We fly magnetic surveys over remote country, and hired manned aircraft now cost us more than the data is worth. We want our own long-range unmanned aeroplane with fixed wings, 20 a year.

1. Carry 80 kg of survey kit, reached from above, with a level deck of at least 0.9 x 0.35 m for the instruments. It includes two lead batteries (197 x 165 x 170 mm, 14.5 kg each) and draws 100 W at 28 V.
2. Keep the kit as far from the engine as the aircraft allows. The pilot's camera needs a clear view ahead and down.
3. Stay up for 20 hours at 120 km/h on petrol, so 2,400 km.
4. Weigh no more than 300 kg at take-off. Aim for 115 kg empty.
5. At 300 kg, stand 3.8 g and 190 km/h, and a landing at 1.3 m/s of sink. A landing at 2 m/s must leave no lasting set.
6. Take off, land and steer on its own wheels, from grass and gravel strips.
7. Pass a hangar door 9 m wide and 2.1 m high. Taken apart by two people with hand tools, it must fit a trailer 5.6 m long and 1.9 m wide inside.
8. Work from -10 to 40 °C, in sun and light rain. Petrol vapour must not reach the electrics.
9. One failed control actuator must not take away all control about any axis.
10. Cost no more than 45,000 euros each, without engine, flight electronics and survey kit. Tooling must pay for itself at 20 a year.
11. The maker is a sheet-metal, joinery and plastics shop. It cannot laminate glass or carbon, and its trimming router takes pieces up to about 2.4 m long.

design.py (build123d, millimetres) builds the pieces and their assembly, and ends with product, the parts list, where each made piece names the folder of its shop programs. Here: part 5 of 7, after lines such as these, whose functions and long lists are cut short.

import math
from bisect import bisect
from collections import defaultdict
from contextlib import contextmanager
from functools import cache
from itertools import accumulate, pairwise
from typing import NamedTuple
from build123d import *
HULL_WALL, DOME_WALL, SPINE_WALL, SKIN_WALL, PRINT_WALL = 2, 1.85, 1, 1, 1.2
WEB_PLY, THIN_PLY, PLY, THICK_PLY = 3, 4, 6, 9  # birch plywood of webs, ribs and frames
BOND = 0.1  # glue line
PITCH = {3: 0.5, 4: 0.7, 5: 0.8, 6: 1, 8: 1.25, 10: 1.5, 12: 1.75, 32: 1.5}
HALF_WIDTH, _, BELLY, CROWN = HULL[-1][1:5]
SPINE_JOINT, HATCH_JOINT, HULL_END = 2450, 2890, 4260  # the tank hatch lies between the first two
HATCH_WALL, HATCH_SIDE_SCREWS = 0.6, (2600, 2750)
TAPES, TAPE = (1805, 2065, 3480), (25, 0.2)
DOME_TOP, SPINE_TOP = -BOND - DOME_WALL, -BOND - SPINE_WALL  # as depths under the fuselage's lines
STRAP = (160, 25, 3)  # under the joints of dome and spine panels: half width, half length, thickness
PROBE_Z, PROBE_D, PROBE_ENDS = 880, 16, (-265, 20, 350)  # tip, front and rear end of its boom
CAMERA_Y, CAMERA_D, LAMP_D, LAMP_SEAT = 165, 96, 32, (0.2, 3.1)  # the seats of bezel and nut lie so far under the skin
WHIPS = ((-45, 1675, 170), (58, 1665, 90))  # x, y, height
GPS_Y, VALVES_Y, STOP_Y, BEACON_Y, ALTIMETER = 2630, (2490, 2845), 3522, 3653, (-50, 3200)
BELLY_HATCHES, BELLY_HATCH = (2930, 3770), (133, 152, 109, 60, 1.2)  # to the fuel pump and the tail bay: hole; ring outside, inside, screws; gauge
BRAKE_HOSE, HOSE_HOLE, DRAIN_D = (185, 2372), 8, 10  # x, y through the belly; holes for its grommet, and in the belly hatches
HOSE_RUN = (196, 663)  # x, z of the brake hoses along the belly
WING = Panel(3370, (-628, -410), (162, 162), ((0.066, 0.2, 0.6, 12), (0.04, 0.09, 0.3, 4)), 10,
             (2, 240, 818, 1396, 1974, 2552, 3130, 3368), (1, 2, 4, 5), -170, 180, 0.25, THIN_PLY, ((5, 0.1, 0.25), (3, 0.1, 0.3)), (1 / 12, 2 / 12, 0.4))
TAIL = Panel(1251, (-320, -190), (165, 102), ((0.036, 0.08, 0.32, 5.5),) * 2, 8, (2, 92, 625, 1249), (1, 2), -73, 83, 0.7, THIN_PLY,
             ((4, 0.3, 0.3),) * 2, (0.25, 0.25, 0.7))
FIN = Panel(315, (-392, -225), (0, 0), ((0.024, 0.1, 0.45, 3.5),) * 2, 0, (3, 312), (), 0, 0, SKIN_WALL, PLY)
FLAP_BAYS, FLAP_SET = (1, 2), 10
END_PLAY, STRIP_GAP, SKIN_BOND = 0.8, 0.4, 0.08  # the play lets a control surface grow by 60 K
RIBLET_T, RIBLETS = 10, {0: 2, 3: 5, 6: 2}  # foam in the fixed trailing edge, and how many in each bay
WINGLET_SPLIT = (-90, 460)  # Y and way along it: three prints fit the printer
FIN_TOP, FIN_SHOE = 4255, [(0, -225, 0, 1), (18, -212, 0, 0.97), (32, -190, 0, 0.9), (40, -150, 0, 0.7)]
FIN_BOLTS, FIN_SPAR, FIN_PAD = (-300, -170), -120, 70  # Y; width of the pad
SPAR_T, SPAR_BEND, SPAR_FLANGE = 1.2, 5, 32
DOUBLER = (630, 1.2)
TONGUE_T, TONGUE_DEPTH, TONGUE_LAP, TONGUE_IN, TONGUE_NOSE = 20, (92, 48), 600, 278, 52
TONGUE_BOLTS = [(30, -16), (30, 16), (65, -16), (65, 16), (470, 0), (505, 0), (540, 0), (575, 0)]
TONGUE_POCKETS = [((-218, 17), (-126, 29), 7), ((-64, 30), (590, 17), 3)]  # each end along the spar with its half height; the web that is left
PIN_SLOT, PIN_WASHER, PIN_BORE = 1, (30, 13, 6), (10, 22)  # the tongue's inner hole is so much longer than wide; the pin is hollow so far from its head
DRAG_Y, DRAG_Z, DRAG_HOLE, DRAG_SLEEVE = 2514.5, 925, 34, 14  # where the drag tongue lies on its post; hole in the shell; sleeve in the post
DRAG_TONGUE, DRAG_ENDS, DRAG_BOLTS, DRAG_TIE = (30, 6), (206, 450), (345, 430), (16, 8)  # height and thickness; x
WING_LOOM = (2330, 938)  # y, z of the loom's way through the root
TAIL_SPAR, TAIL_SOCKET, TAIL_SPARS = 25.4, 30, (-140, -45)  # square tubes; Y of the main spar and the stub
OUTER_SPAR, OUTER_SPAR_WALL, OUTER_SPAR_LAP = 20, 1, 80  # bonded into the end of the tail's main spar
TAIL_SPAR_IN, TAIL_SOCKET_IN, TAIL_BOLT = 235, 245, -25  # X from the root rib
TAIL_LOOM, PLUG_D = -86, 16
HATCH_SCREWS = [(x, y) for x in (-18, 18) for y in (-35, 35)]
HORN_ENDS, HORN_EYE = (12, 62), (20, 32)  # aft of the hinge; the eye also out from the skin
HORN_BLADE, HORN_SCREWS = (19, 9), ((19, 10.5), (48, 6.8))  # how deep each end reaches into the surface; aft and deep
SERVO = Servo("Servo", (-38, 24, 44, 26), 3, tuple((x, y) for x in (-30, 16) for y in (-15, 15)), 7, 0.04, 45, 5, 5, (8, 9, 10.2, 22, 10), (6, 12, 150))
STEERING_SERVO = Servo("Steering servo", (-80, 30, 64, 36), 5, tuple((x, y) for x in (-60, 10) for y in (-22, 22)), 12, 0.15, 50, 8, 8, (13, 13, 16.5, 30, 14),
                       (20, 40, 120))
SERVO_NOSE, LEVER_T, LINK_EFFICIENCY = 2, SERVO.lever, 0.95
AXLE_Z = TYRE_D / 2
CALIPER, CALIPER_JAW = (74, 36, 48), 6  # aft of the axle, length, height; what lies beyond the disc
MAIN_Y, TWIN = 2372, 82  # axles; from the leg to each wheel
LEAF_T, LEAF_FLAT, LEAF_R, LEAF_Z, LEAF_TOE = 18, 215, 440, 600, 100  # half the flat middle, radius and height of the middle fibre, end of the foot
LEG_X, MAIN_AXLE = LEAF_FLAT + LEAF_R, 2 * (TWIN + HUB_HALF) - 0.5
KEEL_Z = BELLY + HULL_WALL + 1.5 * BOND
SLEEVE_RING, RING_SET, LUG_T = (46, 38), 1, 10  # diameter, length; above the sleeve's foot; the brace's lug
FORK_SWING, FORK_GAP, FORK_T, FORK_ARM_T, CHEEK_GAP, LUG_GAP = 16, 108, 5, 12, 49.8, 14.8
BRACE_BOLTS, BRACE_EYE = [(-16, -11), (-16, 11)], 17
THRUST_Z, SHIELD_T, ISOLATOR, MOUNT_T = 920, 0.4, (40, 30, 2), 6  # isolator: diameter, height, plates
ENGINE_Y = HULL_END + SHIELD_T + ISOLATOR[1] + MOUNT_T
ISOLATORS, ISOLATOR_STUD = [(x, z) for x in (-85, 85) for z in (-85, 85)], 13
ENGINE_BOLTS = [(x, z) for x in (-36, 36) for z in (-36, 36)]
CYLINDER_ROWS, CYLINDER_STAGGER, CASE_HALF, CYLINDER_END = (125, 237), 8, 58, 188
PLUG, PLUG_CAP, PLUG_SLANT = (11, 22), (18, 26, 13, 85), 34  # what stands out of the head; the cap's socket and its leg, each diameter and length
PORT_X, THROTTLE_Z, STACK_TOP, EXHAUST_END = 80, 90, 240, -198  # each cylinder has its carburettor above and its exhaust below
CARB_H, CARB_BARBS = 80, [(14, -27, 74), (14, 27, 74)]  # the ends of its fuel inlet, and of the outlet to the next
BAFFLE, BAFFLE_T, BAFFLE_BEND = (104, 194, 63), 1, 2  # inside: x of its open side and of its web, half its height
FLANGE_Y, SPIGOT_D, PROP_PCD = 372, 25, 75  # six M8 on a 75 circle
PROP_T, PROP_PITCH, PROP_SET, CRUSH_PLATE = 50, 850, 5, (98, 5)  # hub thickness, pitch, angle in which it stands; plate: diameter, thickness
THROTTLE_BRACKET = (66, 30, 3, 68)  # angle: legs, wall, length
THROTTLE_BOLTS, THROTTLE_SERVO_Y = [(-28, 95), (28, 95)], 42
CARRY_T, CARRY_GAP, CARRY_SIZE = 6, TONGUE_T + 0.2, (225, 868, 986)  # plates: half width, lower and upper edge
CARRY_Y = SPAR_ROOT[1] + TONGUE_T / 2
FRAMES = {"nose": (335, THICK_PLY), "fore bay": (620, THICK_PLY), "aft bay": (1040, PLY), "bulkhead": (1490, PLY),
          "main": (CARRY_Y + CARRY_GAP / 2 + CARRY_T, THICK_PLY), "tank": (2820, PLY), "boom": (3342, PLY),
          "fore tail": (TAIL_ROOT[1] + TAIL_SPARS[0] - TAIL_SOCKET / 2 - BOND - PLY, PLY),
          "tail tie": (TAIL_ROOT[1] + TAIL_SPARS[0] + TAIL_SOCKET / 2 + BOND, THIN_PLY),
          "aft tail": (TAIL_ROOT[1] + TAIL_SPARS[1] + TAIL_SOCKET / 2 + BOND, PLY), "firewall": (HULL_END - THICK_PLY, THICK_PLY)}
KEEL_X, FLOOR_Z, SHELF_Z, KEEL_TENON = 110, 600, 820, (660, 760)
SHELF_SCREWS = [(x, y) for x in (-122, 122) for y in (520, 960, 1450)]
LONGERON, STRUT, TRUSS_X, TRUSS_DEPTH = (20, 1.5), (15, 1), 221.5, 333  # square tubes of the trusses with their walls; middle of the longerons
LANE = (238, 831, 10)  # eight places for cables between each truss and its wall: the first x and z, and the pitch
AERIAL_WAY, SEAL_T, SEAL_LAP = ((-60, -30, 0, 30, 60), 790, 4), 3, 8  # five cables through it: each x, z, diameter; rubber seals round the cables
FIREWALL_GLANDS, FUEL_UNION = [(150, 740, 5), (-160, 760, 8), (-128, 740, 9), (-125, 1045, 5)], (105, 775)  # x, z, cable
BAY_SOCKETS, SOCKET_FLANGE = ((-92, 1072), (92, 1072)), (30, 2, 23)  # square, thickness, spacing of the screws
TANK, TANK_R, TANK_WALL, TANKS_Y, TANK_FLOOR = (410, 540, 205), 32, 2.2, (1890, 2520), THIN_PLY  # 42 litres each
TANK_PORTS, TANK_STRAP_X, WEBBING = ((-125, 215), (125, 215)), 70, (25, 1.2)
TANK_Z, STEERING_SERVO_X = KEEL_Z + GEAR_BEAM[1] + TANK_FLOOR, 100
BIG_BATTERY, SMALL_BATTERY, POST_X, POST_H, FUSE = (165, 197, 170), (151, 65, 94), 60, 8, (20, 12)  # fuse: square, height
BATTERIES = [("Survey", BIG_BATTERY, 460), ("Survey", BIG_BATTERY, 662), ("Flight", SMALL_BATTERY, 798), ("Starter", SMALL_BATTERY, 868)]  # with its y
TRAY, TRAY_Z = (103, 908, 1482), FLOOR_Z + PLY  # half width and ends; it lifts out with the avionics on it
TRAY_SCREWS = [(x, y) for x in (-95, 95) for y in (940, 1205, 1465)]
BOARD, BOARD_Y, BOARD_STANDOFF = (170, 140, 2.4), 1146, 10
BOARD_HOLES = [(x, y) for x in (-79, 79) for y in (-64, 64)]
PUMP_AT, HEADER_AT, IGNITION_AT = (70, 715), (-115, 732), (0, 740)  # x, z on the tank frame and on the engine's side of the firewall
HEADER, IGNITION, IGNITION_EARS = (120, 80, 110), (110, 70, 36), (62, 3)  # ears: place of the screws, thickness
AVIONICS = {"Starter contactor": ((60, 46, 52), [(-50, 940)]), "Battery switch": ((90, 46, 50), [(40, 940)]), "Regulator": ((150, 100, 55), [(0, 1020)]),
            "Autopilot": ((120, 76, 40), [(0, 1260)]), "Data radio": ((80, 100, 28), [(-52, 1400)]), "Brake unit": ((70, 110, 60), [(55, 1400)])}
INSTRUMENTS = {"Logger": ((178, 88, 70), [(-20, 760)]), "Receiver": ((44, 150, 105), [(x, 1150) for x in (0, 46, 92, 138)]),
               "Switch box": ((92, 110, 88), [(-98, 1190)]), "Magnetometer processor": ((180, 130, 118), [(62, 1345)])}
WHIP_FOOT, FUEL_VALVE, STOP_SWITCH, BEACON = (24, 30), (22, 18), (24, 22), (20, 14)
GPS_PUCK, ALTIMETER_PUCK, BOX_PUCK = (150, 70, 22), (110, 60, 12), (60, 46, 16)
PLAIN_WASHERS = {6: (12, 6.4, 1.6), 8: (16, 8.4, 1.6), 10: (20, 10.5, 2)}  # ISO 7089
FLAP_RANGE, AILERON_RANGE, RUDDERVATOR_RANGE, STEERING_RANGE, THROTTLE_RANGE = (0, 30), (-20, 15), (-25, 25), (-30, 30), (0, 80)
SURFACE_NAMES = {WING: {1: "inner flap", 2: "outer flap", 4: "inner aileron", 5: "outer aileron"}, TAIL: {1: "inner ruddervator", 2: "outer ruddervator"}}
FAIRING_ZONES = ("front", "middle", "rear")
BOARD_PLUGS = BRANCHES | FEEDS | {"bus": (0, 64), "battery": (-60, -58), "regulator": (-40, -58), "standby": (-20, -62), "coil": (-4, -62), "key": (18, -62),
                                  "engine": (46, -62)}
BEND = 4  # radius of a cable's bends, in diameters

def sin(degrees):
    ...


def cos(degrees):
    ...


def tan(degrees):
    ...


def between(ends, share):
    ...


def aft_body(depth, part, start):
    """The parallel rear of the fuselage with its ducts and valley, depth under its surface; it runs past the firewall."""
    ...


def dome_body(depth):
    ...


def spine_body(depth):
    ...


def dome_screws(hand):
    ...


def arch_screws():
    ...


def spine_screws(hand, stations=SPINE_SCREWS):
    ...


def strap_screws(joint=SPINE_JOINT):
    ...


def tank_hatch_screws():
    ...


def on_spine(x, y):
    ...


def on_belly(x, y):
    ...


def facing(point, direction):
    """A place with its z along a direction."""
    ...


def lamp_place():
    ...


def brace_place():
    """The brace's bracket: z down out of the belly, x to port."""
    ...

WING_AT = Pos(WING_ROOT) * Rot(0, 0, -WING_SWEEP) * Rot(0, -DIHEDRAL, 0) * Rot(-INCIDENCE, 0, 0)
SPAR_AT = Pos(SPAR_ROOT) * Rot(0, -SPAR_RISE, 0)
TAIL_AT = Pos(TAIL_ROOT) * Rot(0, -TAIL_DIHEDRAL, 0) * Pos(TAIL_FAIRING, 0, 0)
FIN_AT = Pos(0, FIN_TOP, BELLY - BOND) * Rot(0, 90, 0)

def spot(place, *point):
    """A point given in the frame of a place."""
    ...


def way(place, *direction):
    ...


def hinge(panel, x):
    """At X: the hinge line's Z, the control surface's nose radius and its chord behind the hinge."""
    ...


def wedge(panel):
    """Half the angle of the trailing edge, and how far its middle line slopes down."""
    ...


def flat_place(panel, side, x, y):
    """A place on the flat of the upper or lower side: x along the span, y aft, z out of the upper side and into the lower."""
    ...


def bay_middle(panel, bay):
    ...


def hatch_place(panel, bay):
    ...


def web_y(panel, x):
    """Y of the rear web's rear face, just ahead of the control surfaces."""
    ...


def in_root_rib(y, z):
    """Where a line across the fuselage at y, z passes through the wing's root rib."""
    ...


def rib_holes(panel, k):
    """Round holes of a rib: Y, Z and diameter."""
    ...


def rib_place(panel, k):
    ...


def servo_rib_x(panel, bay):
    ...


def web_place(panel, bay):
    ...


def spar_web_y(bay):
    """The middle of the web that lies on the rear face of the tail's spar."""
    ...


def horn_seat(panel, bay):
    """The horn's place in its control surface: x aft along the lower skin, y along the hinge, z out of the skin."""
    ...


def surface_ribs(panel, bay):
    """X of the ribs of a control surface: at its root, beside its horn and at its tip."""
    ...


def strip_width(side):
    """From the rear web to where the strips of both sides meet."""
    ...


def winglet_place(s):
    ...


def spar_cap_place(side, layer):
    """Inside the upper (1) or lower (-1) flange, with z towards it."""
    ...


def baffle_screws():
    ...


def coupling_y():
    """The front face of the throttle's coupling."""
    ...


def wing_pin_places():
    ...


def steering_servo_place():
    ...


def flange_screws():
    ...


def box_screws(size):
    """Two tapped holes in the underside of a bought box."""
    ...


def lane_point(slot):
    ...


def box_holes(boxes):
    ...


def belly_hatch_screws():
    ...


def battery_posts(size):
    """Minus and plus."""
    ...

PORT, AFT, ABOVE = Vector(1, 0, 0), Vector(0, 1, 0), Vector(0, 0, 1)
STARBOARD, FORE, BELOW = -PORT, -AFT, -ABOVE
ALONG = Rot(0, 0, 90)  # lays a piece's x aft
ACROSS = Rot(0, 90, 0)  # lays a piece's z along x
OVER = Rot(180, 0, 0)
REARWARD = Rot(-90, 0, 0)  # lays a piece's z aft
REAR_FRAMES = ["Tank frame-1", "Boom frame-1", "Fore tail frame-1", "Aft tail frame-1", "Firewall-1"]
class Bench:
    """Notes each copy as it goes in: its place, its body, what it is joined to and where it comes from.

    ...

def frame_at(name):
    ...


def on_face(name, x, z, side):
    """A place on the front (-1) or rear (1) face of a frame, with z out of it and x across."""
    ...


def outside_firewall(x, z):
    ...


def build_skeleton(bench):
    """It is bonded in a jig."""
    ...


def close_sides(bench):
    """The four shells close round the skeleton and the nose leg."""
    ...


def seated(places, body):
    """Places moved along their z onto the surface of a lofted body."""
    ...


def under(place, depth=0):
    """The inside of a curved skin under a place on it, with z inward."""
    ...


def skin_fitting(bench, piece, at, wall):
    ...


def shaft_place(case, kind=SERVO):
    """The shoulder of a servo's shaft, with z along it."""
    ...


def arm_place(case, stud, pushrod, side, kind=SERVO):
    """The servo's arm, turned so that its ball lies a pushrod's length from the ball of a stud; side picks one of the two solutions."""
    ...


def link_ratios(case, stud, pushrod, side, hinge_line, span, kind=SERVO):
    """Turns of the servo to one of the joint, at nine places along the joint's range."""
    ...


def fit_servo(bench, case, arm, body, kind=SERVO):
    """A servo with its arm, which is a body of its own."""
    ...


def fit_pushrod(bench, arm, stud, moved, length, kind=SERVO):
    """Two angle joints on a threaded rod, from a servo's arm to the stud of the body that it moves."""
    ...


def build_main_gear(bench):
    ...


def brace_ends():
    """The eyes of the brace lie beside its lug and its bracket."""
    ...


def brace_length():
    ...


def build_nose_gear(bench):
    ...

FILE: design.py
def fit_brace(bench):
    bracket = brace_place()
    bench.drive_in("Brace bracket", [bracket])
    bench.screw("Button", 5, 14, [bracket * Pos(x, y, FORK_T) for x, y in BRACE_BOLTS])
    ends = brace_ends()
    line = (ends[1] - ends[0]).normalized()
    with bench.aside(PORT, 20):
        bench.put("Brace", facing((ends[0] + ends[1] - line * brace_length()) / 2, line))
        for end, sense in zip(ends, (1, -1)):
            at = Plane(end, x_dir=line.cross(PORT), z_dir=line * sense).location
            bench.drive_in("Thin nut M6", [at * Pos(0, 0, (math.dist(*map(tuple, ends)) - brace_length()) / 2) * OVER * Rot(0, 0, 30)], 8)
            bench.put("Rod end", at, line * -sense, 20)
    for end, length, blade in zip(ends, (30, 25), (LUG_T, FORK_T)):
        bench.bolt(6, length, [Pos(end) * ACROSS * Pos(0, 0, 4.5)], 9 + blade)


def fit_boxes(bench, boxes, z, deck_t):
    """Bought boxes on a deck whose underside is at z, screwed from below."""
    for piece, (size, places) in boxes.items():
        bench.drive_in(piece, [Pos(x, y, z + deck_t) for x, y in places])
    bench.screw("Button", 4, deck_t + 6, [Pos(x, y, z) * OVER for x, y, _ in box_holes(boxes)])


def fill_fuselage(bench):
    with bench.aside(ABOVE, 700):
        floor = bench.put("Floor", Pos(0, 0, FLOOR_Z), glue=["Keel web-1", "Keel web-2", "Fore bay frame-1", "Aft bay frame-1"])
        bench.drive_in("Tee nut", [Pos(x, y, FLOOR_Z) * OVER for x, y in TRAY_SCREWS], 10, press=floor)
    with bench.aside(ABOVE, 700):
        bench.put("Avionics tray", Pos(0, 0, TRAY_Z))
        fit_boxes(bench, AVIONICS, TRAY_Z, THIN_PLY)
        posts = [Pos(x, BOARD_Y + y, TRAY_Z + THIN_PLY) for x, y in BOARD_HOLES]
        bench.drive_in("Board standoff", posts)
        bench.screw("Button", 3, 8, [at * Pos(0, 0, -THIN_PLY) * OVER for at in posts])
        bench.put("Power board", Pos(0, BOARD_Y, TRAY_Z + THIN_PLY + BOARD_STANDOFF), ABOVE)
        bench.screw("Button", 3, 6, [at * Pos(0, 0, BOARD_STANDOFF + BOARD[2]) for at in posts])
    bench.screw("Button", 4, 10, [Pos(x, y, TRAY_Z + THIN_PLY) for x, y in TRAY_SCREWS])
    for k, (kind, size, y) in enumerate(BATTERIES):
        at = Pos(0, y, TRAY_Z)
        battery = bench.put(f"{kind} battery", at, ABOVE, 600)
        # The straps are buckled, not knotted
        bench.put(f"{'Big' if size is BIG_BATTERY else 'Small'} battery strap", at, "tied", tie=[battery, floor])
        if k:
            plus = at * Pos(battery_posts(size)[1])
            bench.drive_in(f"{kind} fuse", [plus])
            bench.screw("Button", 6, 20, [plus * Pos(0, 0, FUSE[1])])
    for k, y in enumerate(TANKS_Y, 1):
        at, floor = Pos(0, y, TANK_Z), f"Tank floor-{k}"
        with bench.aside(ABOVE, 450):
            tank = bench.put("Fuel tank", at)
            for piece, port in zip(("Tank outlet", "Tank filler"), TANK_PORTS):
                bench.put(piece, at * Pos(*port, TANK[2]), ABOVE, TANK[2], weld=tank)  # spin-welded
        for x in (-TANK_STRAP_X, TANK_STRAP_X):
            bench.put("Tank strap", at * Pos(x, 0, 0) * ALONG, "tied", tie=[tank, floor])
    with bench.aside(ABOVE, 400):
        bench.put("Shelf", Pos(0, 0, SHELF_Z))
        fit_boxes(bench, INSTRUMENTS, SHELF_Z, PLY)
        size, [(x, y)] = INSTRUMENTS["Switch box"]
        bench.put("Survey antenna", Pos(x, y, SHELF_Z + PLY + size[2]), ABOVE, glue="Switch box-1")
    bench.drive_in("Shelf screw", [Pos(x, y, SHELF_Z + PLY) for x, y in SHELF_SCREWS])
    for x, z in BAY_SOCKETS:
        socket = on_face("bulkhead", x, z, -1)
        bench.put("Panel socket", socket, FORE, 30)
        bench.screw("Button", 3, 14, [socket * Pos(*p, SOCKET_FLANGE[1]) for p in flange_screws()])
        bench.drive_in("Lock nut M3", [socket * Pos(*p, -PLY) * OVER for p in flange_screws()], 8)


def build_fin(bench):
    with bench.aside(BELOW, 20):
        port = bench.put("Port fin skin", FIN_AT)
        ribs = [bench.put(f"Fin {end} rib", FIN_AT * rib_place(FIN, k), STARBOARD, 30, glue=port) for k, end in enumerate(("root", "tip"))]
        bench.drive_in("Nut M6", [FIN_AT * Pos(PLY, y, 0) * ACROSS for y in FIN_BOLTS], 10, glue=ribs[0])
        spar = bench.put("Fin spar", FIN_AT * Pos(0, FIN_SPAR, 0), STARBOARD, 30, glue=[port, *ribs])
        bench.put("Starboard fin skin", FIN_AT, STARBOARD, 30, glue=[port, spar, *ribs])
        bench.put("Fin shoe", FIN_AT * Pos(FIN.length, 0, 0), BELOW, 20, glue=ribs[1])
    bench.screw("Button", 6, 25, [Pos(0, FIN_TOP + y, KEEL_Z + THICK_PLY) for y in FIN_BOLTS], "Large")


def surface_place(panel, bay):
    """x along the hinge from the surface's middle, y aft along its own middle line."""
    x = bay_middle(panel, bay)
    down = wedge(panel)[1] + FLAP_SET * (panel is WING and bay in FLAP_BAYS)
    return Pos(x, 0, hinge(panel, x)[0]) * Rot(-down, 0, 0)


def horn_place(panel, bay):
    return surface_place(panel, bay) * horn_seat(panel, bay)


def fit_surface(bench, panel, at, bay, body, side):
    """Two half skins round three ribs, with a bush at each end and the horn on the middle rib."""
    place, middle, label = at * surface_place(panel, bay), bay_middle(panel, bay), SURFACE_NAMES[panel][bay]
    horn, up, wing = at * horn_place(panel, bay), way(place, 0, 0, 1), panel is WING
    skins = ("Wing surface lower skin", "Wing surface skin") if wing else (f"{side} {label} lower skin", f"{label.capitalize()} skin {'AB'[bench.hand < 0]}")
    turn = Rot(0, 0, 180) if wing else OVER
    with bench.aside(way(at, 0, 1, 0), 60, body):
        lower, ribs = bench.put(skins[0], place, turn=turn), []
        for k, where in ((1, "middle"), (0, "root"), (2, "tip")):
            piece, seat = "Wing surface rib" if wing else f"{label.capitalize()} {where} rib", place * Pos(surface_ribs(panel, bay)[k] - middle, 0, 0)
            ribs.append(bench.put(piece, seat * ALONG, up, 30, glue=lower))
            if k == 1:
                bench.drive_in("Horn", [horn], glue=ribs[0])
                bench.screw("Button", 3, 8, [horn * Pos(x, -LEVER_T / 2 - panel.rib, -deep) * Rot(90, 0, 0) for x, deep in HORN_SCREWS])
            else:
                bench.drive_in("Hinge bush", [seat * Rot(0, 90 * (k - 1), 0) * Pos(0, 0, panel.rib / 2)], 10, glue=ribs[-1])
        bench.put(skins[1], place, up, 30, turn=turn, glue=[lower, *ribs])


def fit_surface_drive(bench, panel, at, bay, body, span):
    hatch = at * hatch_place(panel, bay) * Pos(0, 0, panel.wall - SKIN_WALL)
    case, stud = hatch * Pos(0, 0, SKIN_WALL), at * horn_place(panel, bay) * Pos(HORN_EYE[0], LEVER_T / 2, HORN_EYE[1]) * Rot(-90, 0, 0)
    lever, out = arm_place(case, stud, panel.pushrod, -1), way(hatch, 0, 0, -1)
    with bench.aside(out, 40):
        servo = fit_servo(bench, case, lever, body + " arm")
        bench.put("Servo hatch", hatch, out, 50)
        bench.screw("Button", 3, 6, [hatch * Pos(x, y, 0) * OVER for x, y in SERVO.screws])
    bench.screw("Button", 3, 6, [hatch * Pos(x, y, 0) * OVER for x, y in HATCH_SCREWS])
    fit_pushrod(bench, lever, stud, body, panel.pushrod)
    axis = at * surface_place(panel, bay)
    bench.hinge(body, "airframe", axis.position, way(at, -1, 0, 0), span)
    bench.drive(body, servo, link_ratios(case, stud, panel.pushrod, -1, (axis.position, way(at, -1, 0, 0)), span))


def fit_edge_strips(bench, ribs, webs):
    """Closes the wing's trailing edge in the bays that have no control surface. Gives the lower strips and the upper."""
    strips = {-1: [], 1: []}
    for bay, count in RIBLETS.items():
        stations = [between(WING.ribs[bay:bay + 2], (k + 1) / (count + 1)) for k in range(count)]
        riblets = [bench.put("Riblet", WING_AT * Pos(x, 0, 0) * ALONG, way(WING_AT, 0, 1, 0), 30, glue=webs[bay]) for x in stations]
        for side, name in ((-1, "lower"), (1, "upper")):
            seat = WING_AT * flat_place(WING, side, bay_middle(WING, bay), web_y(WING, 0) + STRIP_GAP) * Rot(0, 90 - 90 * side, 0)
            seat *= Pos(0, strip_width(side) / 2, -WING.wall - BOND / 2)
            strips[side] += bench.drive_in(f"{'Long' if 0 < bay < len(ribs) - 2 else 'Short'} {name} edge strip", [seat],
                                           glue=[*ribs[bay:bay + 2], *riblets])
    return strips[-1], strips[1]


def build_panel(bench, panel, at, side, ribs, frame=()):
    """Webs, skins, control surfaces and servos on the ribs of a wing or tail panel; frame holds what else the sandwiches are bonded to."""
    kind, span, aft, up = "wing" if panel is WING else "tail", way(at, 1, 0, 0), way(at, 0, 1, 0), way(at, 0, 0, 1)
    webs = []
    for bay in range(len(ribs) - 1):
        piece = f"Tail web {bay + 1}" if panel is TAIL else "Long wing web" if 0 < bay < len(ribs) - 2 else "Short wing web"
        webs.append(bench.put(piece, at * web_place(panel, bay), up, 60, glue=ribs[bay:bay + 2]))
    below, above = fit_edge_strips(bench, ribs, webs) if panel is WING else ([], [])
    wing, inside = panel is WING, [*ribs, *frame]
    with bench.aside(-up, 100):
        lower = bench.put(f"{side} lower {kind} skin", at, glue=[*webs, *(below if wing else ribs)])
        frames = bench.drive_in("Hatch frame", [at * hatch_place(panel, bay) * Pos(0, 0, panel.wall) for bay in panel.moving], glue=lower)
        seam = bench.put(f"{side} nose lap" if wing else f"{side} tail nose lap", at, aft, 30, glue=lower)
        core = bench.put(f"{side} lower {kind} liner", at, up, 100, glue=lower)
        sole = bench.put(f"{side} lower {kind} face", at, up, 100, glue=[core, *inside])
    inside += [bench.put(f"{SURFACE_NAMES[panel][bay].capitalize()} servo rib", at * Pos(servo_rib_x(panel, bay), 0, 0) * ALONG, up, 100,
                         glue=[hatch, webs[bay], *[sole] * wing]) for bay, hatch in zip(panel.moving, frames)]
    face = bench.put(f"{side} upper {kind} face", at, up, 100, glue=inside)
    core = bench.put(f"{side} wing liner" if wing else f"{side} upper tail liner", at, up, 100, glue=face)
    bench.put(f"{side} upper {kind} skin", at, up, 100, glue=[seam, core, *webs, *above])
    if panel is TAIL:
        bench.put("Tail root wedge", at, aft, 170, turn=OVER, glue=ribs[:2])
    names = {bay: f"{side.lower()} {label}" for bay, label in SURFACE_NAMES[panel].items()}
    for bay, body in names.items():
        fit_surface(bench, panel, at, bay, body, side)
    # It is shut in between the tip and the root fairing; with the panel off, it draws out and frees the surfaces
    bench.put(f"{kind.capitalize()} hinge tube", at * Pos(0, 0, hinge(panel, 0)[0]) * ACROSS, -span, panel.length + 10)
    for bay, body in names.items():
        flap = tuple(angle - FLAP_SET for angle in FLAP_RANGE)
        fit_surface_drive(bench, panel, at, bay, body, RUDDERVATOR_RANGE if panel is TAIL else flap if bay in FLAP_BAYS else AILERON_RANGE)


def plug_place(panel, at):
    """Where the two halves of a root connector meet, with z outboard."""
    return at * Pos(-0.25, *(in_root_rib(*WING_LOOM) if panel is WING else (TAIL_LOOM, 0))) * ACROSS


def build_wing_frame(bench, side):
    """Spar, tongues and ribs. Gives the ribs, and the rest that the skins lie on."""
    spar, aft = bench.put(f"{side} wing spar", SPAR_AT), way(WING_AT, 0, 1, 0)
    for flange in (1, -1):
        under_cap = spar
        for layer, name in enumerate(("Long", "Short")):
            under_cap = bench.put(f"{name} spar cap", SPAR_AT * spar_cap_place(flange, layer), FORE, 50, glue=under_cap)
    doubler = bench.put("Spar doubler", SPAR_AT * Pos(0, -SPAR_T - DOUBLER[1] / 2, 0), FORE, 50, glue=spar)
    tongue = bench.put(f"{side} spar tongue", SPAR_AT * Pos(0, TONGUE_T / 2, 0), AFT, 20, glue=spar)
    bench.drive_in("Spar bolt", [SPAR_AT * Pos(x, -SPAR_T - DOUBLER[1], z) * Rot(90, 0, 0) for x, z in TONGUE_BOLTS], 40)
    for piece, rise in (("Washer M8", 0), ("Lock nut M8", PLAIN_WASHERS[8][2])):
        bench.drive_in(piece, [SPAR_AT * Pos(x, TONGUE_POCKETS[1][2] + rise, z) * REARWARD for x, z in TONGUE_BOLTS], 20)
    ribs = [bench.put("Wing rib 1", WING_AT * rib_place(WING, 0), way(SPAR_AT, -1, 0, 0), TONGUE_IN + 20, glue=tongue)]
    with bench.aside(PORT, 120):
        web = bench.put("Drag web", Pos(0, DRAG_Y - DRAG_TONGUE[1] - THICK_PLY / 2, 0), glue=ribs[0])
        bench.put("Drag tongue", Pos(0, DRAG_Y - DRAG_TONGUE[1] / 2, DRAG_Z), AFT, 20)
        bench.screw("Button", 6, 25, [Pos(x, DRAG_Y, DRAG_Z) * REARWARD for x in DRAG_BOLTS])
        backs = [Pos(x, DRAG_Y - DRAG_TONGUE[1] - THICK_PLY, DRAG_Z) * Rot(90, 0, 0) for x in DRAG_BOLTS]
        bench.drive_in("Lock nut M6", bench.washed("Large", 6, backs), 12)
    noses = []
    for k in range(1, len(WING.ribs)):
        ribs.append(bench.put(f"Wing rib {k + 1}", WING_AT * rib_place(WING, k), aft, 40, glue=spar))
        noses.append(bench.put(f"Nose rib {k + 1}", WING_AT * rib_place(WING, k), -aft, 50, glue=doubler if WING.ribs[k] < DOUBLER[0] else spar))
    return ribs, [spar, web, *noses]


def build_wings(bench):
    """Each is held by two pins through its spar's tongue and a bolt through its drag tongue."""
    shells = ["Port fore shell-1", "Starboard fore shell-1", "Port aft shell-1", "Starboard aft shell-1"]
    drag = Pos(TRUSS_X, DRAG_Y - DRAG_TONGUE[1] - DRAG_TIE[1], DRAG_Z) * Rot(90, 0, 0)
    for k, side in enumerate(bench.sides()):
        if side == "Starboard":
            bench.put("Drag tie", Pos(0, drag.position.Y + DRAG_TIE[1] / 2, DRAG_Z), PORT, 2 * HALF_WIDTH)
        fairings = [bench.put(f"{side} {zone} wing fairing", Location(), PORT, 80, glue=shells[k + 2 * (zone != "front")]) for zone in FAIRING_ZONES]
        bench.drive_in("Connector half", [plug_place(WING, WING_AT)], 30, glue=fairings[1])
        with bench.aside(PORT, TONGUE_IN + 40):
            ribs, frame = build_wing_frame(bench, side)
            build_panel(bench, WING, WING_AT, side, ribs, frame)
            bench.drive_in("Connector half", [plug_place(WING, WING_AT) * OVER], 30, glue=ribs[0])
            tip, span = WING_AT * Pos(WING.length, 0, 0), way(WING_AT, 1, 0, 0)
            nose = bench.put(f"{side} winglet nose", tip, span, 20, glue=[ribs[-1], frame[-1]])
            tail = bench.put(f"{side} winglet tail", tip, span, 20, glue=[ribs[-1], nose])
            bench.put(f"{side} winglet tip", tip, way(tip * winglet_place(WINGLET_SPLIT[1]), 1, 0, 0), 20, glue=[nose, tail])
        grip = CARRY_GAP + 2 * CARRY_T
        heads = [Pos(p.X, CARRY_Y - grip / 2, p.Z) * Rot(90, 0, 0) for p in wing_pin_places()]
        bench.drive_in("Wing pin", heads, 80)
        for piece, depth in (("Pin washer", grip), ("Lock nut M12", grip + PIN_WASHER[2])):
            bench.drive_in(piece, [at * Pos(0, 0, -depth) * OVER for at in heads], 30)
    for _ in bench.sides():
        bench.screw("Cap", 8, 45, [drag])
        bench.swerve(STARBOARD * 50)
        bench.drive_in("Lock nut M8", [drag * Pos(0, 0, -DRAG_TIE[1] - DRAG_TONGUE[1] - LONGERON[0]) * OVER], 13)
        bench.swerve(STARBOARD * 50)


def fit_strap(bench, joint, panel):
    strap = bench.put("Spine strap", Pos(0, joint - SPINE_JOINT, 0), BELOW, 150, glue=panel)
    bench.drive_in("Broach nut", [under(at, STRAP[2]) for at in strap_screws(joint)], 10, press=strap)


def build_tail(bench):
    with bench.aside(ABOVE, 200):
        spine = bench.put("Aft spine", glue=["Port aft shell-1", "Starboard aft shell-1", *REAR_FRAMES[1:]])
        tie = bench.put("Tail tie frame", frame_at("tail tie"), BELOW, 200, glue=spine)
        fit_strap(bench, HATCH_JOINT, spine)
        bench.put("Spine tape", Pos(0, TAPES[2], 0), ABOVE, 150, glue=spine)
        for piece, y in (("Stop switch", STOP_Y), ("Beacon", BEACON_Y)):
            skin_fitting(bench, piece, on_spine(0, y), SPINE_WALL)
    span = way(TAIL_AT, 1, 0, 0)
    for k, side in enumerate(bench.sides()):
        lines = [TAIL_AT * Pos(0, y, 0) for y in TAIL_SPARS]
        sockets = [bench.put("Tail socket", at, span, TAIL_SOCKET_IN, glue=frames) for at, frames in zip(lines, ([REAR_FRAMES[2], tie], REAR_FRAMES[3]))]
        fairings = [bench.put(f"{side} {zone} tail fairing", TAIL_AT, span, 80, glue=[spine, socket]) for zone, socket in zip(("front", "rear"), sockets)]
        bench.drive_in("Connector half", [plug_place(TAIL, TAIL_AT)], 30, glue=fairings[1])
        with bench.aside(span, TAIL_SPAR_IN + 20):
            spars = [bench.put(piece, at, AFT if piece == "Tail stub" else None) for piece, at in zip(("Tail spar", "Tail stub"), lines)]
            outer = bench.put("Outer tail spar", lines[0], span, OUTER_SPAR_LAP + 10, glue=spars[0])
            ribs = [bench.put(f"Tail rib {n + 1}", TAIL_AT * rib_place(TAIL, n), span, TAIL.length - x + 20, glue=through)
                    for n, (x, through) in enumerate(zip(TAIL.ribs, (spars, spars, spars[0], outer)))]
            webs = [bench.put(f"{where} tail spar web", TAIL_AT * Pos(0, spar_web_y(bay), 0), way(TAIL_AT, 0, 0, 1), glue=[tube, ribs[bay + 1]])
                    for bay, where, tube in zip(TAIL.moving, ("Inner", "Outer"), (spars[0], outer))]
            build_panel(bench, TAIL, TAIL_AT, side, ribs, webs)
            bench.drive_in("Connector half", [plug_place(TAIL, TAIL_AT) * OVER], 30, glue=ribs[0])
            bench.put("Tail tip", TAIL_AT * Pos(TAIL.length, 0, 0), span, 20, turn=OVER, glue=ribs[-1])
        bench.bolt(6, 40, [at * Pos(TAIL_BOLT, 0, TAIL_SOCKET / 2) for at in lines], TAIL_SOCKET)
        bench.put(f"{side} scoop", Location(), PORT, 100, glue=f"{side} aft shell-1")


ENGINE_AT = Pos(0, ENGINE_Y, THRUST_Z)

def cylinder_places():
    """The middle of each cylinder's foot in the engine's frame, with x outward."""
    return [Pos(hand * CASE_HALF, y + hand * CYLINDER_STAGGER, 0) * Rot(0, 0, 90 - 90 * hand) for y in CYLINDER_ROWS for hand in (1, -1)]


def plug_cap_places():
    """The legs of a bank's two caps lean towards each other."""
    return [ENGINE_AT * foot * Pos(CYLINDER_END - CASE_HALF, 0, 0) * Rot(PLUG_SLANT * lean, 0, 0) for foot, lean in zip(cylinder_places(), (1, -1, -1, 1))]


def build_engine(bench):
    feet = [Pos(x, HULL_END + SHIELD_T, THRUST_Z + z) * REARWARD for x, z in ISOLATORS]
    for foot in feet:
        bench.step([bench.copy("Isolator foot", foot), bench.copy("Isolator rubber", foot * Pos(0, 0, ISOLATOR[1] / 2)),
                    bench.copy("Isolator plate", foot * Pos(0, 0, ISOLATOR[1]) * OVER)], AFT)
    spin = ENGINE_AT * Rot(0, PROP_SET, 0)
    with bench.aside(AFT, 40):
        bench.put("Engine plate", ENGINE_AT)
        case = ENGINE_AT * Pos(0, THROTTLE_SERVO_Y, THROTTLE_Z + SERVO.case[3] / 2) * ALONG * OVER
        with bench.aside(AFT, 20):
            bench.put("Throttle bracket", ENGINE_AT)
            servo = bench.step([bench.copy("Servo case", case), bench.copy("Servo output", shaft_place(case), "throttle")], BELOW)
            bench.screw("Button", 3, 8, [case * Pos(x, y, -THROTTLE_BRACKET[2]) * OVER for x, y in SERVO.screws])
        bench.screw("Button", 5, 10, [ENGINE_AT * Pos(x, THROTTLE_BRACKET[2], z) * REARWARD for x, z in THROTTLE_BOLTS])
        bench.drive_in("Throttle coupling", [ENGINE_AT * Pos(0, coupling_y(), THROTTLE_Z) * REARWARD], body="throttle")
        engine = [bench.copy("Crankcase", ENGINE_AT), bench.copy("Crankshaft", spin, "propeller"), bench.copy("Starter", ENGINE_AT),
                  bench.copy("Throttle shaft", ENGINE_AT * Pos(0, 0, THROTTLE_Z), "throttle")]
        for at in (ENGINE_AT * at for at in cylinder_places()):
            carburettor = at * Pos(PORT_X - CASE_HALF, 0, CASE_HALF)
            exhaust = Pos(spot(at, PORT_X - CASE_HALF, 0, -CASE_HALF))
            engine += [bench.copy("Cylinder", at), bench.copy("Exhaust stub", exhaust), bench.copy("Carburettor", carburettor),
                       bench.copy("Intake stack", carburettor * Pos(0, 0, CARB_H))]
        bench.step(engine, AFT, 100)
        for foot in cylinder_places()[:2]:
            bank = ENGINE_AT * Pos(0, foot.position.Y, 0) * Rot(0, 180 * (foot.position.X < 0), 0)
            bench.put("Cooling baffle", bank, way(bank, 1, 0, 0), BAFFLE[1] - BAFFLE[0] + 30)
            bench.screw("Button", 5, 10, [bank * side * Pos(x, sense * y, BAFFLE[2] + BAFFLE_T) for side, sense in ((Location(), 1), (OVER, -1)) for x, y in baffle_screws()])
        for k, at in enumerate(plug_cap_places(), 1):
            bench.put("Plug cap", at, way(at, 1, 0, 0), 30, press=f"Cylinder-{k}")
        bench.screw("Cap", 8, 25, [ENGINE_AT * Pos(x, -MOUNT_T, z) * Rot(90, 0, 0) for x, z in ENGINE_BOLTS], "Lock")
    bench.screw("Cap", 8, 16, [ENGINE_AT * Pos(x, 0, z) * REARWARD for x, z in ISOLATORS], "Lock")
    hub = spin * Pos(0, FLANGE_Y + PROP_T / 2, 0) * REARWARD
    bench.drive_in("Propeller", [hub], body="propeller")
    bench.drive_in("Crush plate", [hub * Pos(0, 0, PROP_T / 2)], body="propeller")
    bench.screw("Cap", 8, 70, [hub * Rot(0, 0, turn) * Pos(PROP_PCD / 2, 0, PROP_T / 2 + CRUSH_PLATE[1]) for turn in range(0, 360, 60)],
                "Lock", body="propeller")
    bench.hinge("propeller", "airframe", hub.position, AFT)
    bench.hinge("throttle", "airframe", shaft_place(case).position, AFT, THROTTLE_RANGE)
    bench.drive("throttle", servo)
    # 37 kW at 7500 rpm is 47 N m. At full throttle the propeller holds it to 5400 rpm, standing (780 N) and at 190 km/h (400 N): 260 m/s at the tips
    bench.lists["drives"].append({"joint": "propeller", "by": engine[:2], "rated": 47, "peak": 47, "speed": 7500 * 6})


def close_fuselage(bench):
    for y in BELLY_HATCHES:
        at = Pos(0, y, KEEL_Z - BELLY_HATCH[4])
        bench.put("Belly hatch", at, BELOW, 20)
        bench.screw("Button", 3, 6, [at * Pos(*p) * OVER for p in belly_hatch_screws()])
    bench.drive_in(f"Grommet {DRAIN_D}", [Pos(0, BELLY_HATCHES[0], KEEL_Z - BELLY_HATCH[4]) * OVER], 10, press="Belly hatch-1")
    with bench.aside(ABOVE, 200):
        fit_strap(bench, SPINE_JOINT, bench.put("Tank hatch"))
        for piece, y in (("GPS antenna", GPS_Y), *zip(("Fuel vent", "Fuel valve"), VALVES_Y)):
            skin_fitting(bench, piece, on_spine(0, y), HATCH_WALL)
    bench.screw("Button", 4, 8, seated(tank_hatch_screws(), aft_body(-HATCH_WALL - 1.3 * BOND, "top", SPINE_JOINT)))
    with bench.aside(ABOVE, 200):
        spine = bench.put("Fore spine")
        bench.put("Fore spine tape", Location(), ABOVE, 150, glue=spine)
        bench.put("Spine tape", Pos(0, TAPES[1], 0), ABOVE, 150, glue=spine)
        strap = bench.put("Arch strap", Location(), BELOW, 200, glue=spine)
        bench.drive_in("Broach nut", [under(at) for at in seated(arch_screws(), spine_body(STRAP[2]))], 10, press=strap)
        for (x, y, _), piece in zip(WHIPS, ("Long whip", "Short whip")):
            at = seated([on_spine(x, y)], spine_body(SPINE_TOP))[0] * Pos(0, 0, BOND / 2)
            bench.step([bench.copy(piece + " foot", at), bench.copy(piece, at * Pos(0, 0, WHIP_FOOT[1]))], way(at, 0, 0, 1), 20)
            bench.drive_in("Thin nut M10", [under(at, SPINE_WALL + BOND)], 16)
    bench.screw("Button", 4, 8, seated(spine_screws(1) + spine_screws(-1) + strap_screws(), spine_body(SPINE_TOP)))
    bench.put("Dome", Location(), ABOVE, 350)
    bench.screw("Button", 4, 8, seated(dome_screws(1) + dome_screws(-1) + arch_screws(), dome_body(DOME_TOP)))


def lay(bench, d, *corners, finish="black rubber"):
    """A cable or hose along straight runs, with a bend at each corner."""
    corners = [Vector(corner) for corner in corners]
    runs = [(b - a).normalized() for a, b in pairwise(corners)]
    room = [(b - a).length * (0.95 if k in (0, len(runs) - 1) else 0.49) for k, (a, b) in enumerate(pairwise(corners))]
    marks = [(corners[0], runs[0])]
    for k, (before, after) in enumerate(pairwise(runs)):
        reach = min(max(BEND * d * tan(before.get_angle(after) / 2), 8), *room[k:k + 2])
        marks += [(corners[k + 1] - before * reach, before), (corners[k + 1] + after * reach, after)]
    marks.append((corners[-1], runs[-1]))
    bench.lists["cables"].append({"d": d, "finish": finish, "through": [["airframe", bench.xyz(p), bench.xyz(run)] for p, run in marks]})


def lead(point, way_out, length):
    """The end of a cable and its first corner."""
    return [Vector(point), Vector(point) + Vector(way_out) * length]


def from_board(plug, height, shift=0, hand=1):
    x, y = BOARD_PLUGS[plug]
    return lead((hand * x + shift, BOARD_Y + y, TRAY_Z + THIN_PLY + BOARD_STANDOFF + BOARD[2]), ABOVE, height)


def from_box(name, height, x=0, y=0, k=0, stud=0):
    """Up from the top of a bought box."""
    size, places = (AVIONICS | INSTRUMENTS)[name]
    deck_z = TRAY_Z + THIN_PLY if name in AVIONICS else SHELF_Z + PLY
    return lead((places[k][0] + x, places[k][1] + y, deck_z + size[2] + stud), ABOVE, height)


def from_battery(k, post, height=24, out=AFT):
    """Up from a post; out from the side of the fuse on a plus post that has one."""
    _, size, y = BATTERIES[k]
    top = Vector(0, y, TRAY_Z) + battery_posts(size)[post]
    return lead(top + (out * FUSE[0] + ABOVE * FUSE[1]) / 2, out, height) if k and post else lead(top, ABOVE, height)


def from_spine(x, y, depth):
    return lead(spot(on_spine(x, y), 0, 0, -14), BELOW, depth)


def lane(hand, slot, end):
    """Out through the keel web and aft between truss and wall, in one of eight places; behind the tanks it crosses inboard."""
    x, z = lane_point(slot)
    run = [(150, 1190 + 12 * slot, 690 + 9 * slot), (x, 1450, z), (x, min(end, 2990), z)]
    run += [(x - 90, y, z) for y in sorted({3200, end}) if end >= 3200]
    return [Vector(hand * x, y, z) for x, y, z in run]


def to_nose(hand, slot):
    """Out through the keel web and forward through the frames of the bay."""
    z = 748 + 9 * slot
    return [Vector(hand * x, y, z) for x, y, z in ((165, 1140, z), (165, 560, z), (156, 380, z + 18), (156, 300, z + 18))]


def through_firewall(gland):
    x, z, _ = FIREWALL_GLANDS[gland]
    return [Vector(x, HULL_END + y, z) for y in (-60, 55)]


def through_barrier(place, end):
    """Aft through one of the holes in the vapour barrier."""
    places, z, _ = AERIAL_WAY
    return [Vector(places[place], y, z) for y in (FRAMES["bulkhead"][0] - 16, end)]


def on_engine(*points):
    return [spot(ENGINE_AT, *point) for point in points]


def wire_panel(bench, panel, at):
    """From the root connector to each servo of the wing in turn; each servo of the tail has a cable of its own."""
    root = lambda shift: lead(spot(plug_place(panel, at), 0, shift, 22), way(at, 1, 0, 0), 20)
    run, rib, shift = root(0), 1, 0
    for bay in panel.moving:
        for k in range(rib, bay + 1):
            y, z, _ = rib_holes(panel, k)[2 if panel is WING else 1]
            run += [spot(at, panel.ribs[k] + x, y + shift, z) for x in (-20, 20)]
        case, (back, _, width, thickness) = at * hatch_place(panel, bay) * Pos(0, 0, panel.wall), SERVO.case
        lay(bench, 5, *run, *(spot(case, x, 0, thickness / 2) for x in (back - 40, back)))
        start = [spot(case, -20, -width / 2, thickness / 2)] if panel is WING else [*root(-2), *(point - way(at, 0, 5, 0) for point in run[2:])]
        run, rib = [*start, *(spot(case, x, -44, thickness / 2) for x in (-20 if panel is WING else back - 20, 90))], bay + 1


def wire_controls(bench):
    for side in bench.sides():
        (y, z), x = WING_LOOM, LANE[0]
        lay(bench, 6, *from_board(f"{side.lower()} wing", 80, hand=bench.hand), *lane(1, 3, y), (x, y, z), spot(plug_place(WING, WING_AT), 0, 0, -22))
        for slot, (name, shift) in enumerate((("inner tail", -2.6), ("outer tail", 2.6)), 1):
            root = [spot(TAIL_AT, x, TAIL_LOOM - 6 + shift, 0) for x in (-135, -45)]
            lay(bench, 5, *from_board(name, 90, 3, bench.hand), *lane(1, 4 * slot - 2, root[0].Y), *root, spot(plug_place(TAIL, TAIL_AT), 0, shift / 2, -22))
        wire_panel(bench, WING, WING_AT)
        wire_panel(bench, TAIL, TAIL_AT)
        radius, (x, z) = LEAF_R - LEAF_T / 2 - 4.5, HOSE_RUN
        arch = [(LEAF_FLAT + radius * sin(turn), MAIN_Y + 30, LEAF_Z - LEAF_R + radius * cos(turn)) for turn in range(10, 81, 10)]
        caliper = lead((LEG_X - 4, MAIN_Y + CALIPER[0], AXLE_Z + CALIPER[2] / 2), ABOVE, 30)
        lay(bench, 5, *from_box("Brake unit", 50, (bench.hand - 1) * AVIONICS["Brake unit"][1][0][0] + 15, -40), (150, 1380, 715), (x, 1440, z), (x, MAIN_Y - 90, z),
            (*BRAKE_HOSE, z + 12), (*BRAKE_HOSE, LEAF_Z - LEAF_T), *arch, *caliper[::-1])
    servo, chin, (back, _, _, thickness) = steering_servo_place(), on_belly(0, CAMERA_Y), STEERING_SERVO.case
    lay(bench, 5, *from_board("steering", 100), *to_nose(1, 1), (150, 282, 660), *lead(spot(servo, back, 0, thickness / 2), BELOW, 36)[::-1])
    camera = lambda shift: lead(spot(chin, 0, shift, -26), way(chin, 0, 0, -1), 45)[::-1]
    lay(bench, 4, *from_board("camera", 100), *to_nose(-1, 0), *camera(3))
    lay(bench, 4, *from_box("Data radio", 95, -25, 0), *to_nose(-1, 2), *camera(-3))  # video
    lay(bench, 4, *from_board("lights", 110, -2), *to_nose(-1, 1), *lead(spot(lamp_place(), 0, 0, -45), way(lamp_place(), 0, 0, -1), 35)[::-1])
    lay(bench, 5, *lead((0, PROBE_ENDS[2], PROBE_Z), AFT, 60), (-160, 425, 870), (-178, 470, 765), (-178, 1200, 765), *from_box("Autopilot", 80, -40)[::-1], finish="clear")
    for plug, name, height in (("autopilot", "Autopilot", 75), ("radio", "Data radio", 80), ("brake", "Brake unit", 85)):
        lay(bench, 4, *from_board(plug, height), *from_box(name, 50, -15, -20)[::-1])
    lay(bench, 7, *from_board("bus", 70), *from_box("Autopilot", 42, 15, -20)[::-1])
    lay(bench, 4, *from_box("Autopilot", 30, -30, 25), *from_box("Data radio", 42, 0, -35)[::-1])
    lay(bench, 4, *from_box("Autopilot", 55, 48, 20), *from_box("Brake unit", 35, 0, -45)[::-1])
    lay(bench, 4, *from_box("Autopilot", 60, 0, 25), *lane(-1, 1, ALTIMETER[1]), *lead((*ALTIMETER, BELLY + 14), ABOVE, 110)[::-1])
    lay(bench, 4, *from_box("Autopilot", 110, 30, 25), *through_barrier(2, 1560), (20, 1560, 1050), *from_spine(0, GPS_Y, 58)[::-1])
    for k, (x, y, _) in enumerate(WHIPS):
        lay(bench, 4, *from_box("Data radio", 110, 20 * k - 10, 30), *through_barrier(1 + 2 * k, 1545), (x, 1545, 1030), *from_spine(x, y, 70)[::-1])
    lay(bench, 5, *from_board("key", 90), *lane(1, 7, 3400), *from_spine(0, STOP_Y, 120)[::-1], finish="red rubber")
    lay(bench, 4, *from_board("lights", 100, 2), *lane(1, 1, 3500), *from_spine(0, BEACON_Y, 120)[::-1])


def wire_engine(bench):
    red, pump = "red rubber", on_face("tank", *PUMP_AT, 1)
    switch = lambda x, y, height: from_box("Battery switch", height, x, y, stud=10)
    lay(bench, 5, *from_battery(2, 0, 70), (-60, 1000, 778), *from_board("battery", 120, -3)[::-1])
    lay(bench, 5, *from_battery(2, 1, 25), (60, 870, 765), *switch(28, -12, 95)[::-1], finish=red)
    lay(bench, 5, *switch(28, 12, 75), *from_board("battery", 110, 3)[::-1], finish=red)
    lay(bench, 5, *from_battery(3, 1, 38, STARBOARD), *switch(-28, -12, 44)[::-1], finish=red)
    lay(bench, 5, *switch(-28, 12, 55), *from_box("Starter contactor", 55, 16, stud=10)[::-1], finish=red)
    lay(bench, 5, *from_battery(3, 0, 45), *from_box("Starter contactor", 90, -16, 15)[::-1])
    lay(bench, 3, *switch(31, -12, 85), *from_board("standby", 115)[::-1], finish=red)
    lay(bench, 3, *from_box("Battery switch", 70), *from_board("coil", 100)[::-1])
    lay(bench, 4, *from_box("Regulator", 60, 30, 15), *from_box("Starter contactor", 50, 20, 15)[::-1], finish=red)
    lay(bench, 8, *from_box("Regulator", 70, 20, 35), *from_board("regulator", 110)[::-1], finish=red)
    lay(bench, 4, *from_box("Autopilot", 120, 45, -20), *from_box("Starter contactor", 110, 0, 15)[::-1])
    lay(bench, 8, *from_box("Regulator", 55, -55, 15), *lane(-1, 4, 4080), *through_firewall(1), *on_engine((-85, 35, -85), (-45, 35, -45)))
    lay(bench, 9, *from_box("Starter contactor", 62, -16, stud=10), (-160, 965, 760), (-160, 1100, 760), *lane(-1, 0, 4080)[1:], *through_firewall(2),
        *on_engine((0, 100, -92), (0, 170, -92)), finish=red)
    ignition, (length, width, height) = outside_firewall(*IGNITION_AT), IGNITION
    lay(bench, 5, *from_board("engine", 80, 2), *lane(1, 0, 4080), *through_firewall(0), *lead(spot(ignition, length / 2, 22, 24), PORT, 40)[::-1])
    lay(bench, 4, *from_board("engine", 70, -2), *lane(1, 4, 3200), *lead(spot(pump, 30, 0, 48), AFT, 50)[::-1])
    lay(bench, 4, *lead(spot(ignition, -30, -width / 2, 20), ABOVE, 25), *on_engine((-45, 30, -110), (-25, 45, -80), (-18, 45, -61)))  # pickup
    lay(bench, 5, *from_board("throttle", 100), *lane(-1, 7, 4060), *through_firewall(3), *on_engine((-70, 25, THROTTLE_Z), (-SERVO.case[2] / 2, 25, THROTTLE_Z)))
    for k, at in enumerate(plug_cap_places()):
        _, socket, d, leg = PLUG_CAP
        cap, corner = lead(spot(at, socket - d / 2, 0, -leg), way(at, 0, 0, -1), 24)
        hand, row = math.copysign(1, cap.X), k // 2
        corner += PORT * hand * (5 - 10 * row)  # the two leads pass each other
        loop = [(hand * (124 - 12 * row), y, IGNITION_AT[1] - 10 * row) for y in (ENGINE_Y + 60, corner.Y - 20 * row)]
        lay(bench, 6, *lead(spot(ignition, 35 * hand, 10 * row, height), AFT, 45), *loop, corner, cap)

    hose = "#c9b23a rubber"
    top = lambda k, port, height: lead((TANK_PORTS[port][0], TANKS_Y[k] + TANK_PORTS[port][1], TANK_Z + TANK[2] + 22), ABOVE, height)
    vent, valve = VALVES_Y
    header, union = on_face("tank", *HEADER_AT, 1), outside_firewall(*FUEL_UNION)
    # In series: vent, rear tank, front tank, fuelling valve, header tank, pump. The header's litre runs the engine for three minutes while a pickup draws air
    lay(bench, 6, *from_spine(-4.5, vent, 110), (-30, 2800, 960), *lead((0, BELLY_HATCHES[0], BELLY - 15), ABOVE, 170)[::-1], finish=hose)  # overboard
    lay(bench, 9, *from_spine(4.5, vent, 66), *top(1, 1, 125)[::-1], finish=hose)
    lay(bench, 9, *top(1, 0, 110), (125, 2300, 1030), *top(0, 1, 114)[::-1], finish=hose)
    lay(bench, 9, *top(0, 0, 135), (-125, 2600, 1048), (-100, valve, 1035), *from_spine(-4.5, valve, 75)[::-1], finish=hose)
    lay(bench, 9, *from_spine(4.5, valve, 200), *lead(spot(header, 0, -HEADER[1] / 2, 55), ABOVE, 70)[::-1], finish=hose)
    lay(bench, 9, spot(header, HEADER[0] / 2, HEADER_AT[1] - PUMP_AT[1], 28), spot(pump, -72, 0, 28), finish=hose)
    lay(bench, 8, *lead(spot(pump, 72, 0, 28), PORT, 45), (100, 3300, 780), *lead(spot(union, 0, 0, -32), FORE, 60)[::-1], finish=hose)
    # From the union, one hose to each bank: up past the generator to the front carburettor, and from there on to the rear one; a balance hose joins the banks
    outlets = []
    for hand, finish in ((1, hose), (-1, red)):
        barbs = [on_engine(*((hand * (PORT_X + x), row + hand * CYLINDER_STAGGER + y, CASE_HALF + z) for x, y, z in CARB_BARBS)) for row in CYLINDER_ROWS]
        rise = on_engine(*[(-85, 55, -125)] * (hand < 0), (hand * 85, 48, -20), (hand * 85, 48, 110), (hand * 90, 60, 195))
        lay(bench, 7, *lead(spot(union, 3.6 * hand, 0, 20), AFT, 55), *rise, *lead(barbs[0][0], ABOVE, 62)[::-1], finish=finish)
        lay(bench, 7, *lead(barbs[0][1], ABOVE, 55), *lead(barbs[1][0], ABOVE, 55)[::-1], finish=finish)
        outlets.append(lead(barbs[1][1], ABOVE, 40))
    lay(bench, 7, *outlets[0], *outlets[1][::-1], finish=red)


def wire_instruments(bench):
    """The magnetometer heads that the counters serve are the survey team's, and are left out."""
    (_, length, _), [(x, y)] = INSTRUMENTS["Switch box"]
    inlet = lead((x + 28, y - length / 2 - 12, SHELF_Z + PLY + 50), FORE, 130)
    lay(bench, 6, *from_board("payload", 130), (inlet[1].X, inlet[1].Y, 770), *inlet[::-1])
    lay(bench, 4, *from_battery(0, 1), *from_battery(1, 0)[::-1], finish="red rubber")
    for k, (shift, finish) in enumerate(((-12, "black rubber"), (8, "red rubber"))):
        socket = lead(inlet[0] + (shift, 12, -28), FORE, 130)
        lay(bench, 4, *from_battery(k, k), (socket[1].X, 800, 805), (socket[1].X, socket[1].Y, 805), *socket[::-1], finish=finish)
    lay(bench, 5, *from_box("Switch box", 50, -30, -42), *from_box("Logger", 60, -60, 20)[::-1])
    lay(bench, 5, *from_box("Switch box", 75, 30, 42), *from_box("Magnetometer processor", 45, -60, -40)[::-1])
    lay(bench, 3, *from_box("Switch box", 40, stud=BOX_PUCK[2]), *from_box("Logger", 70, -35, stud=18)[::-1])
    for k in range(4):
        coil = [(112 + 9 * k + turn / 90, 935 + 85 * cos(turn), 935 + 85 * sin(turn)) for turn in range(90, 451, 45)]
        lay(bench, 5, *from_box("Receiver", 60, 0, -55, k, 20), *coil, *from_box("Logger", 80, 55, 18 * k - 27, stud=26)[::-1])
        lay(bench, 4, *from_box("Receiver", 45, 0, -25, k, 16), *from_box("Magnetometer processor", 48, 30 * k - 30, -45)[::-1])
    for (x, z), name in zip(BAY_SOCKETS, ("Data radio", "Autopilot")):
        socket = on_face("bulkhead", x, z, -1)
        lay(bench, 4, *from_box("Magnetometer processor", 60, x / 2, 30), *lead(spot(socket, 0, 0, 12), FORE, 40)[::-1])
        lay(bench, 4, *lead(spot(socket, 0, 0, -14), AFT, 30), *through_barrier(4 * (x > 0), 1534)[::-1], *from_box(name, 100, 25, 5)[::-1])


def build_aircraft():
    bench = Bench()
    for stage in (build_skeleton, build_nose_gear, close_sides, fit_brace, build_main_gear, build_fin, build_engine, fill_fuselage, build_tail, build_wings,
                  wire_controls, wire_engine, wire_instruments, close_fuselage):
        stage(bench)
    return bench


def show():
    def controls(roll, pitch, yaw, flap):
        moves = {}
        for hand, side in ((1, "port"), (-1, "starboard")):
            for where in ("inner", "outer"):
                moves[f"{side} {where} aileron"] = {1: AILERON_RANGE[1], 0: 0, -1: AILERON_RANGE[0]}[hand * roll]
                moves[f"{side} {where} ruddervator"] = RUDDERVATOR_RANGE[1] * (hand * yaw - pitch)
                moves[f"{side} {where} flap"] = flap - FLAP_SET
        return moves | {"steering": STEERING_RANGE[1] * yaw}

    return [{"move": controls(1, 0, 1, 30) | {"throttle": 20, "propeller": 720}, "seconds": 1.2},
            {"move": controls(-1, 0, -1, 0) | {"propeller": 1800}, "seconds": 1.4},
            {"move": controls(0, 0, 0, FLAP_SET) | {"throttle": THROTTLE_RANGE[1], "propeller": 3240, "fork": 10, "roll": 300}, "seconds": 1.2},
            {"move": controls(0, 0.8, 0, FLAP_SET) | {"propeller": 7200, "fork": 0, "roll": 2500}, "seconds": 2.2, "steady": True}]


def tapped(d, start, end, pitch=None):
    return {"male": False, "d": d, "pitch": pitch or PITCH[d], "from": list(start), "to": list(end)}


def stud(d, start, end, pitch=None):
    return tapped(d, start, end, pitch) | {"male": True}


def unit(name, finish, grams, threads=(), **more):
    return {"bought": name, "finish": finish, "grams": grams, **({"threads": threads} if threads else {}), **more}


def box(entry, name, finish, grams):
    return unit(name, finish, grams, [tapped(4, (x, y, 0), (x, y, 10)) for x, y in box_screws(entry[0])])


def servo_parts(servo, name, grams, ball, joint, joint_grams):
    _, _, length, reach, thread = servo.joint
    return {f"{servo.name} case": unit(name, "black paint", grams[0], [tapped(servo.screw, (x, y, 0), (x, y, 2 * servo.screw)) for x, y in servo.screws]),
            f"{servo.name} output": unit(name, "steel", grams[1], [tapped(5, (0, 0, servo.lever - 0.2), (0, 0, servo.lever - 12))]),
            f"{ball} stud": unit(joint, "zinc steel", joint_grams[0], [stud(servo.thread, (0, 0, 0), (0, 0, -length))]),
            f"{ball} socket": unit(joint, "zinc steel", joint_grams[1], [tapped(servo.thread, (reach, 0, 0), (reach - thread, 0, 0))])}


# Made pieces by material and finish
MADE = {
    ("ASA", "white plastic"): ["Dome", "Port upper tail skin",
        "Starboard upper tail skin", "Port lower tail skin", "Starboard lower tail skin", "Port fin skin", "Starboard fin skin", "Wing surface skin",
        "Inner ruddervator skin A", "Inner ruddervator skin B", "Outer ruddervator skin A", "Outer ruddervator skin B", "Wing surface lower skin",
        "Port inner ruddervator lower skin", "Starboard inner ruddervator lower skin", "Port outer ruddervator lower skin",
        "Starboard outer ruddervator lower skin"],
    ("ABS", "white plastic"): ["Port upper tail face", "Starboard upper tail face", "Port lower tail face", "Starboard lower tail face",
        "Port tail nose lap", "Starboard tail nose lap"],
    ("rubber NBR", "black rubber"): ["Port loom seal", "Starboard loom seal", "Aerial seal"],
    ("aluminium 5052-H32", "black paint"): ["Vapour barrier", "Cooling baffle"],
    ("aluminium 5052-H32", "aluminium"): ["Port upper wing face", "Starboard upper wing face", "Port lower wing face", "Starboard lower wing face"],
    ("ABS", "white paint"): ["Port fore shell", "Starboard fore shell", "Port aft shell", "Starboard aft shell"],
    ("ABS", "#14308c paint"): ["Fore spine", "Aft spine"],
    ("aluminium 5052-H32", "#14308c paint"): ["Tank hatch"],
    ("aluminium 6061-T6", "white paint"): ["Port upper wing skin", "Starboard upper wing skin", "Port lower wing skin", "Starboard lower wing skin",
        "Short upper edge strip", "Short lower edge strip", "Long upper edge strip", "Long lower edge strip"],
    ("foam", "light grey plastic"): ["Port wing liner", "Starboard wing liner", "Port lower wing liner", "Starboard lower wing liner", "Riblet",
        "Port upper tail liner", "Starboard upper tail liner", "Port lower tail liner", "Starboard lower tail liner"],
    ("acetal (POM)", "black plastic"): ["Throttle coupling"],
    ("PA12", "white plastic"): ["Port winglet nose", "Starboard winglet nose", "Port winglet tail", "Starboard winglet tail", "Port winglet tip",
        "Starboard winglet tip", "Port front wing fairing", "Starboard front wing fairing", "Port middle wing fairing",
        "Starboard middle wing fairing", "Port rear wing fairing", "Starboard rear wing fairing", "Port front tail fairing",
        "Starboard front tail fairing", "Port rear tail fairing", "Starboard rear tail fairing", "Port scoop", "Starboard scoop", "Tail tip",
        "Tail root wedge", "Fin shoe", "Spine strap", "Arch strap"],
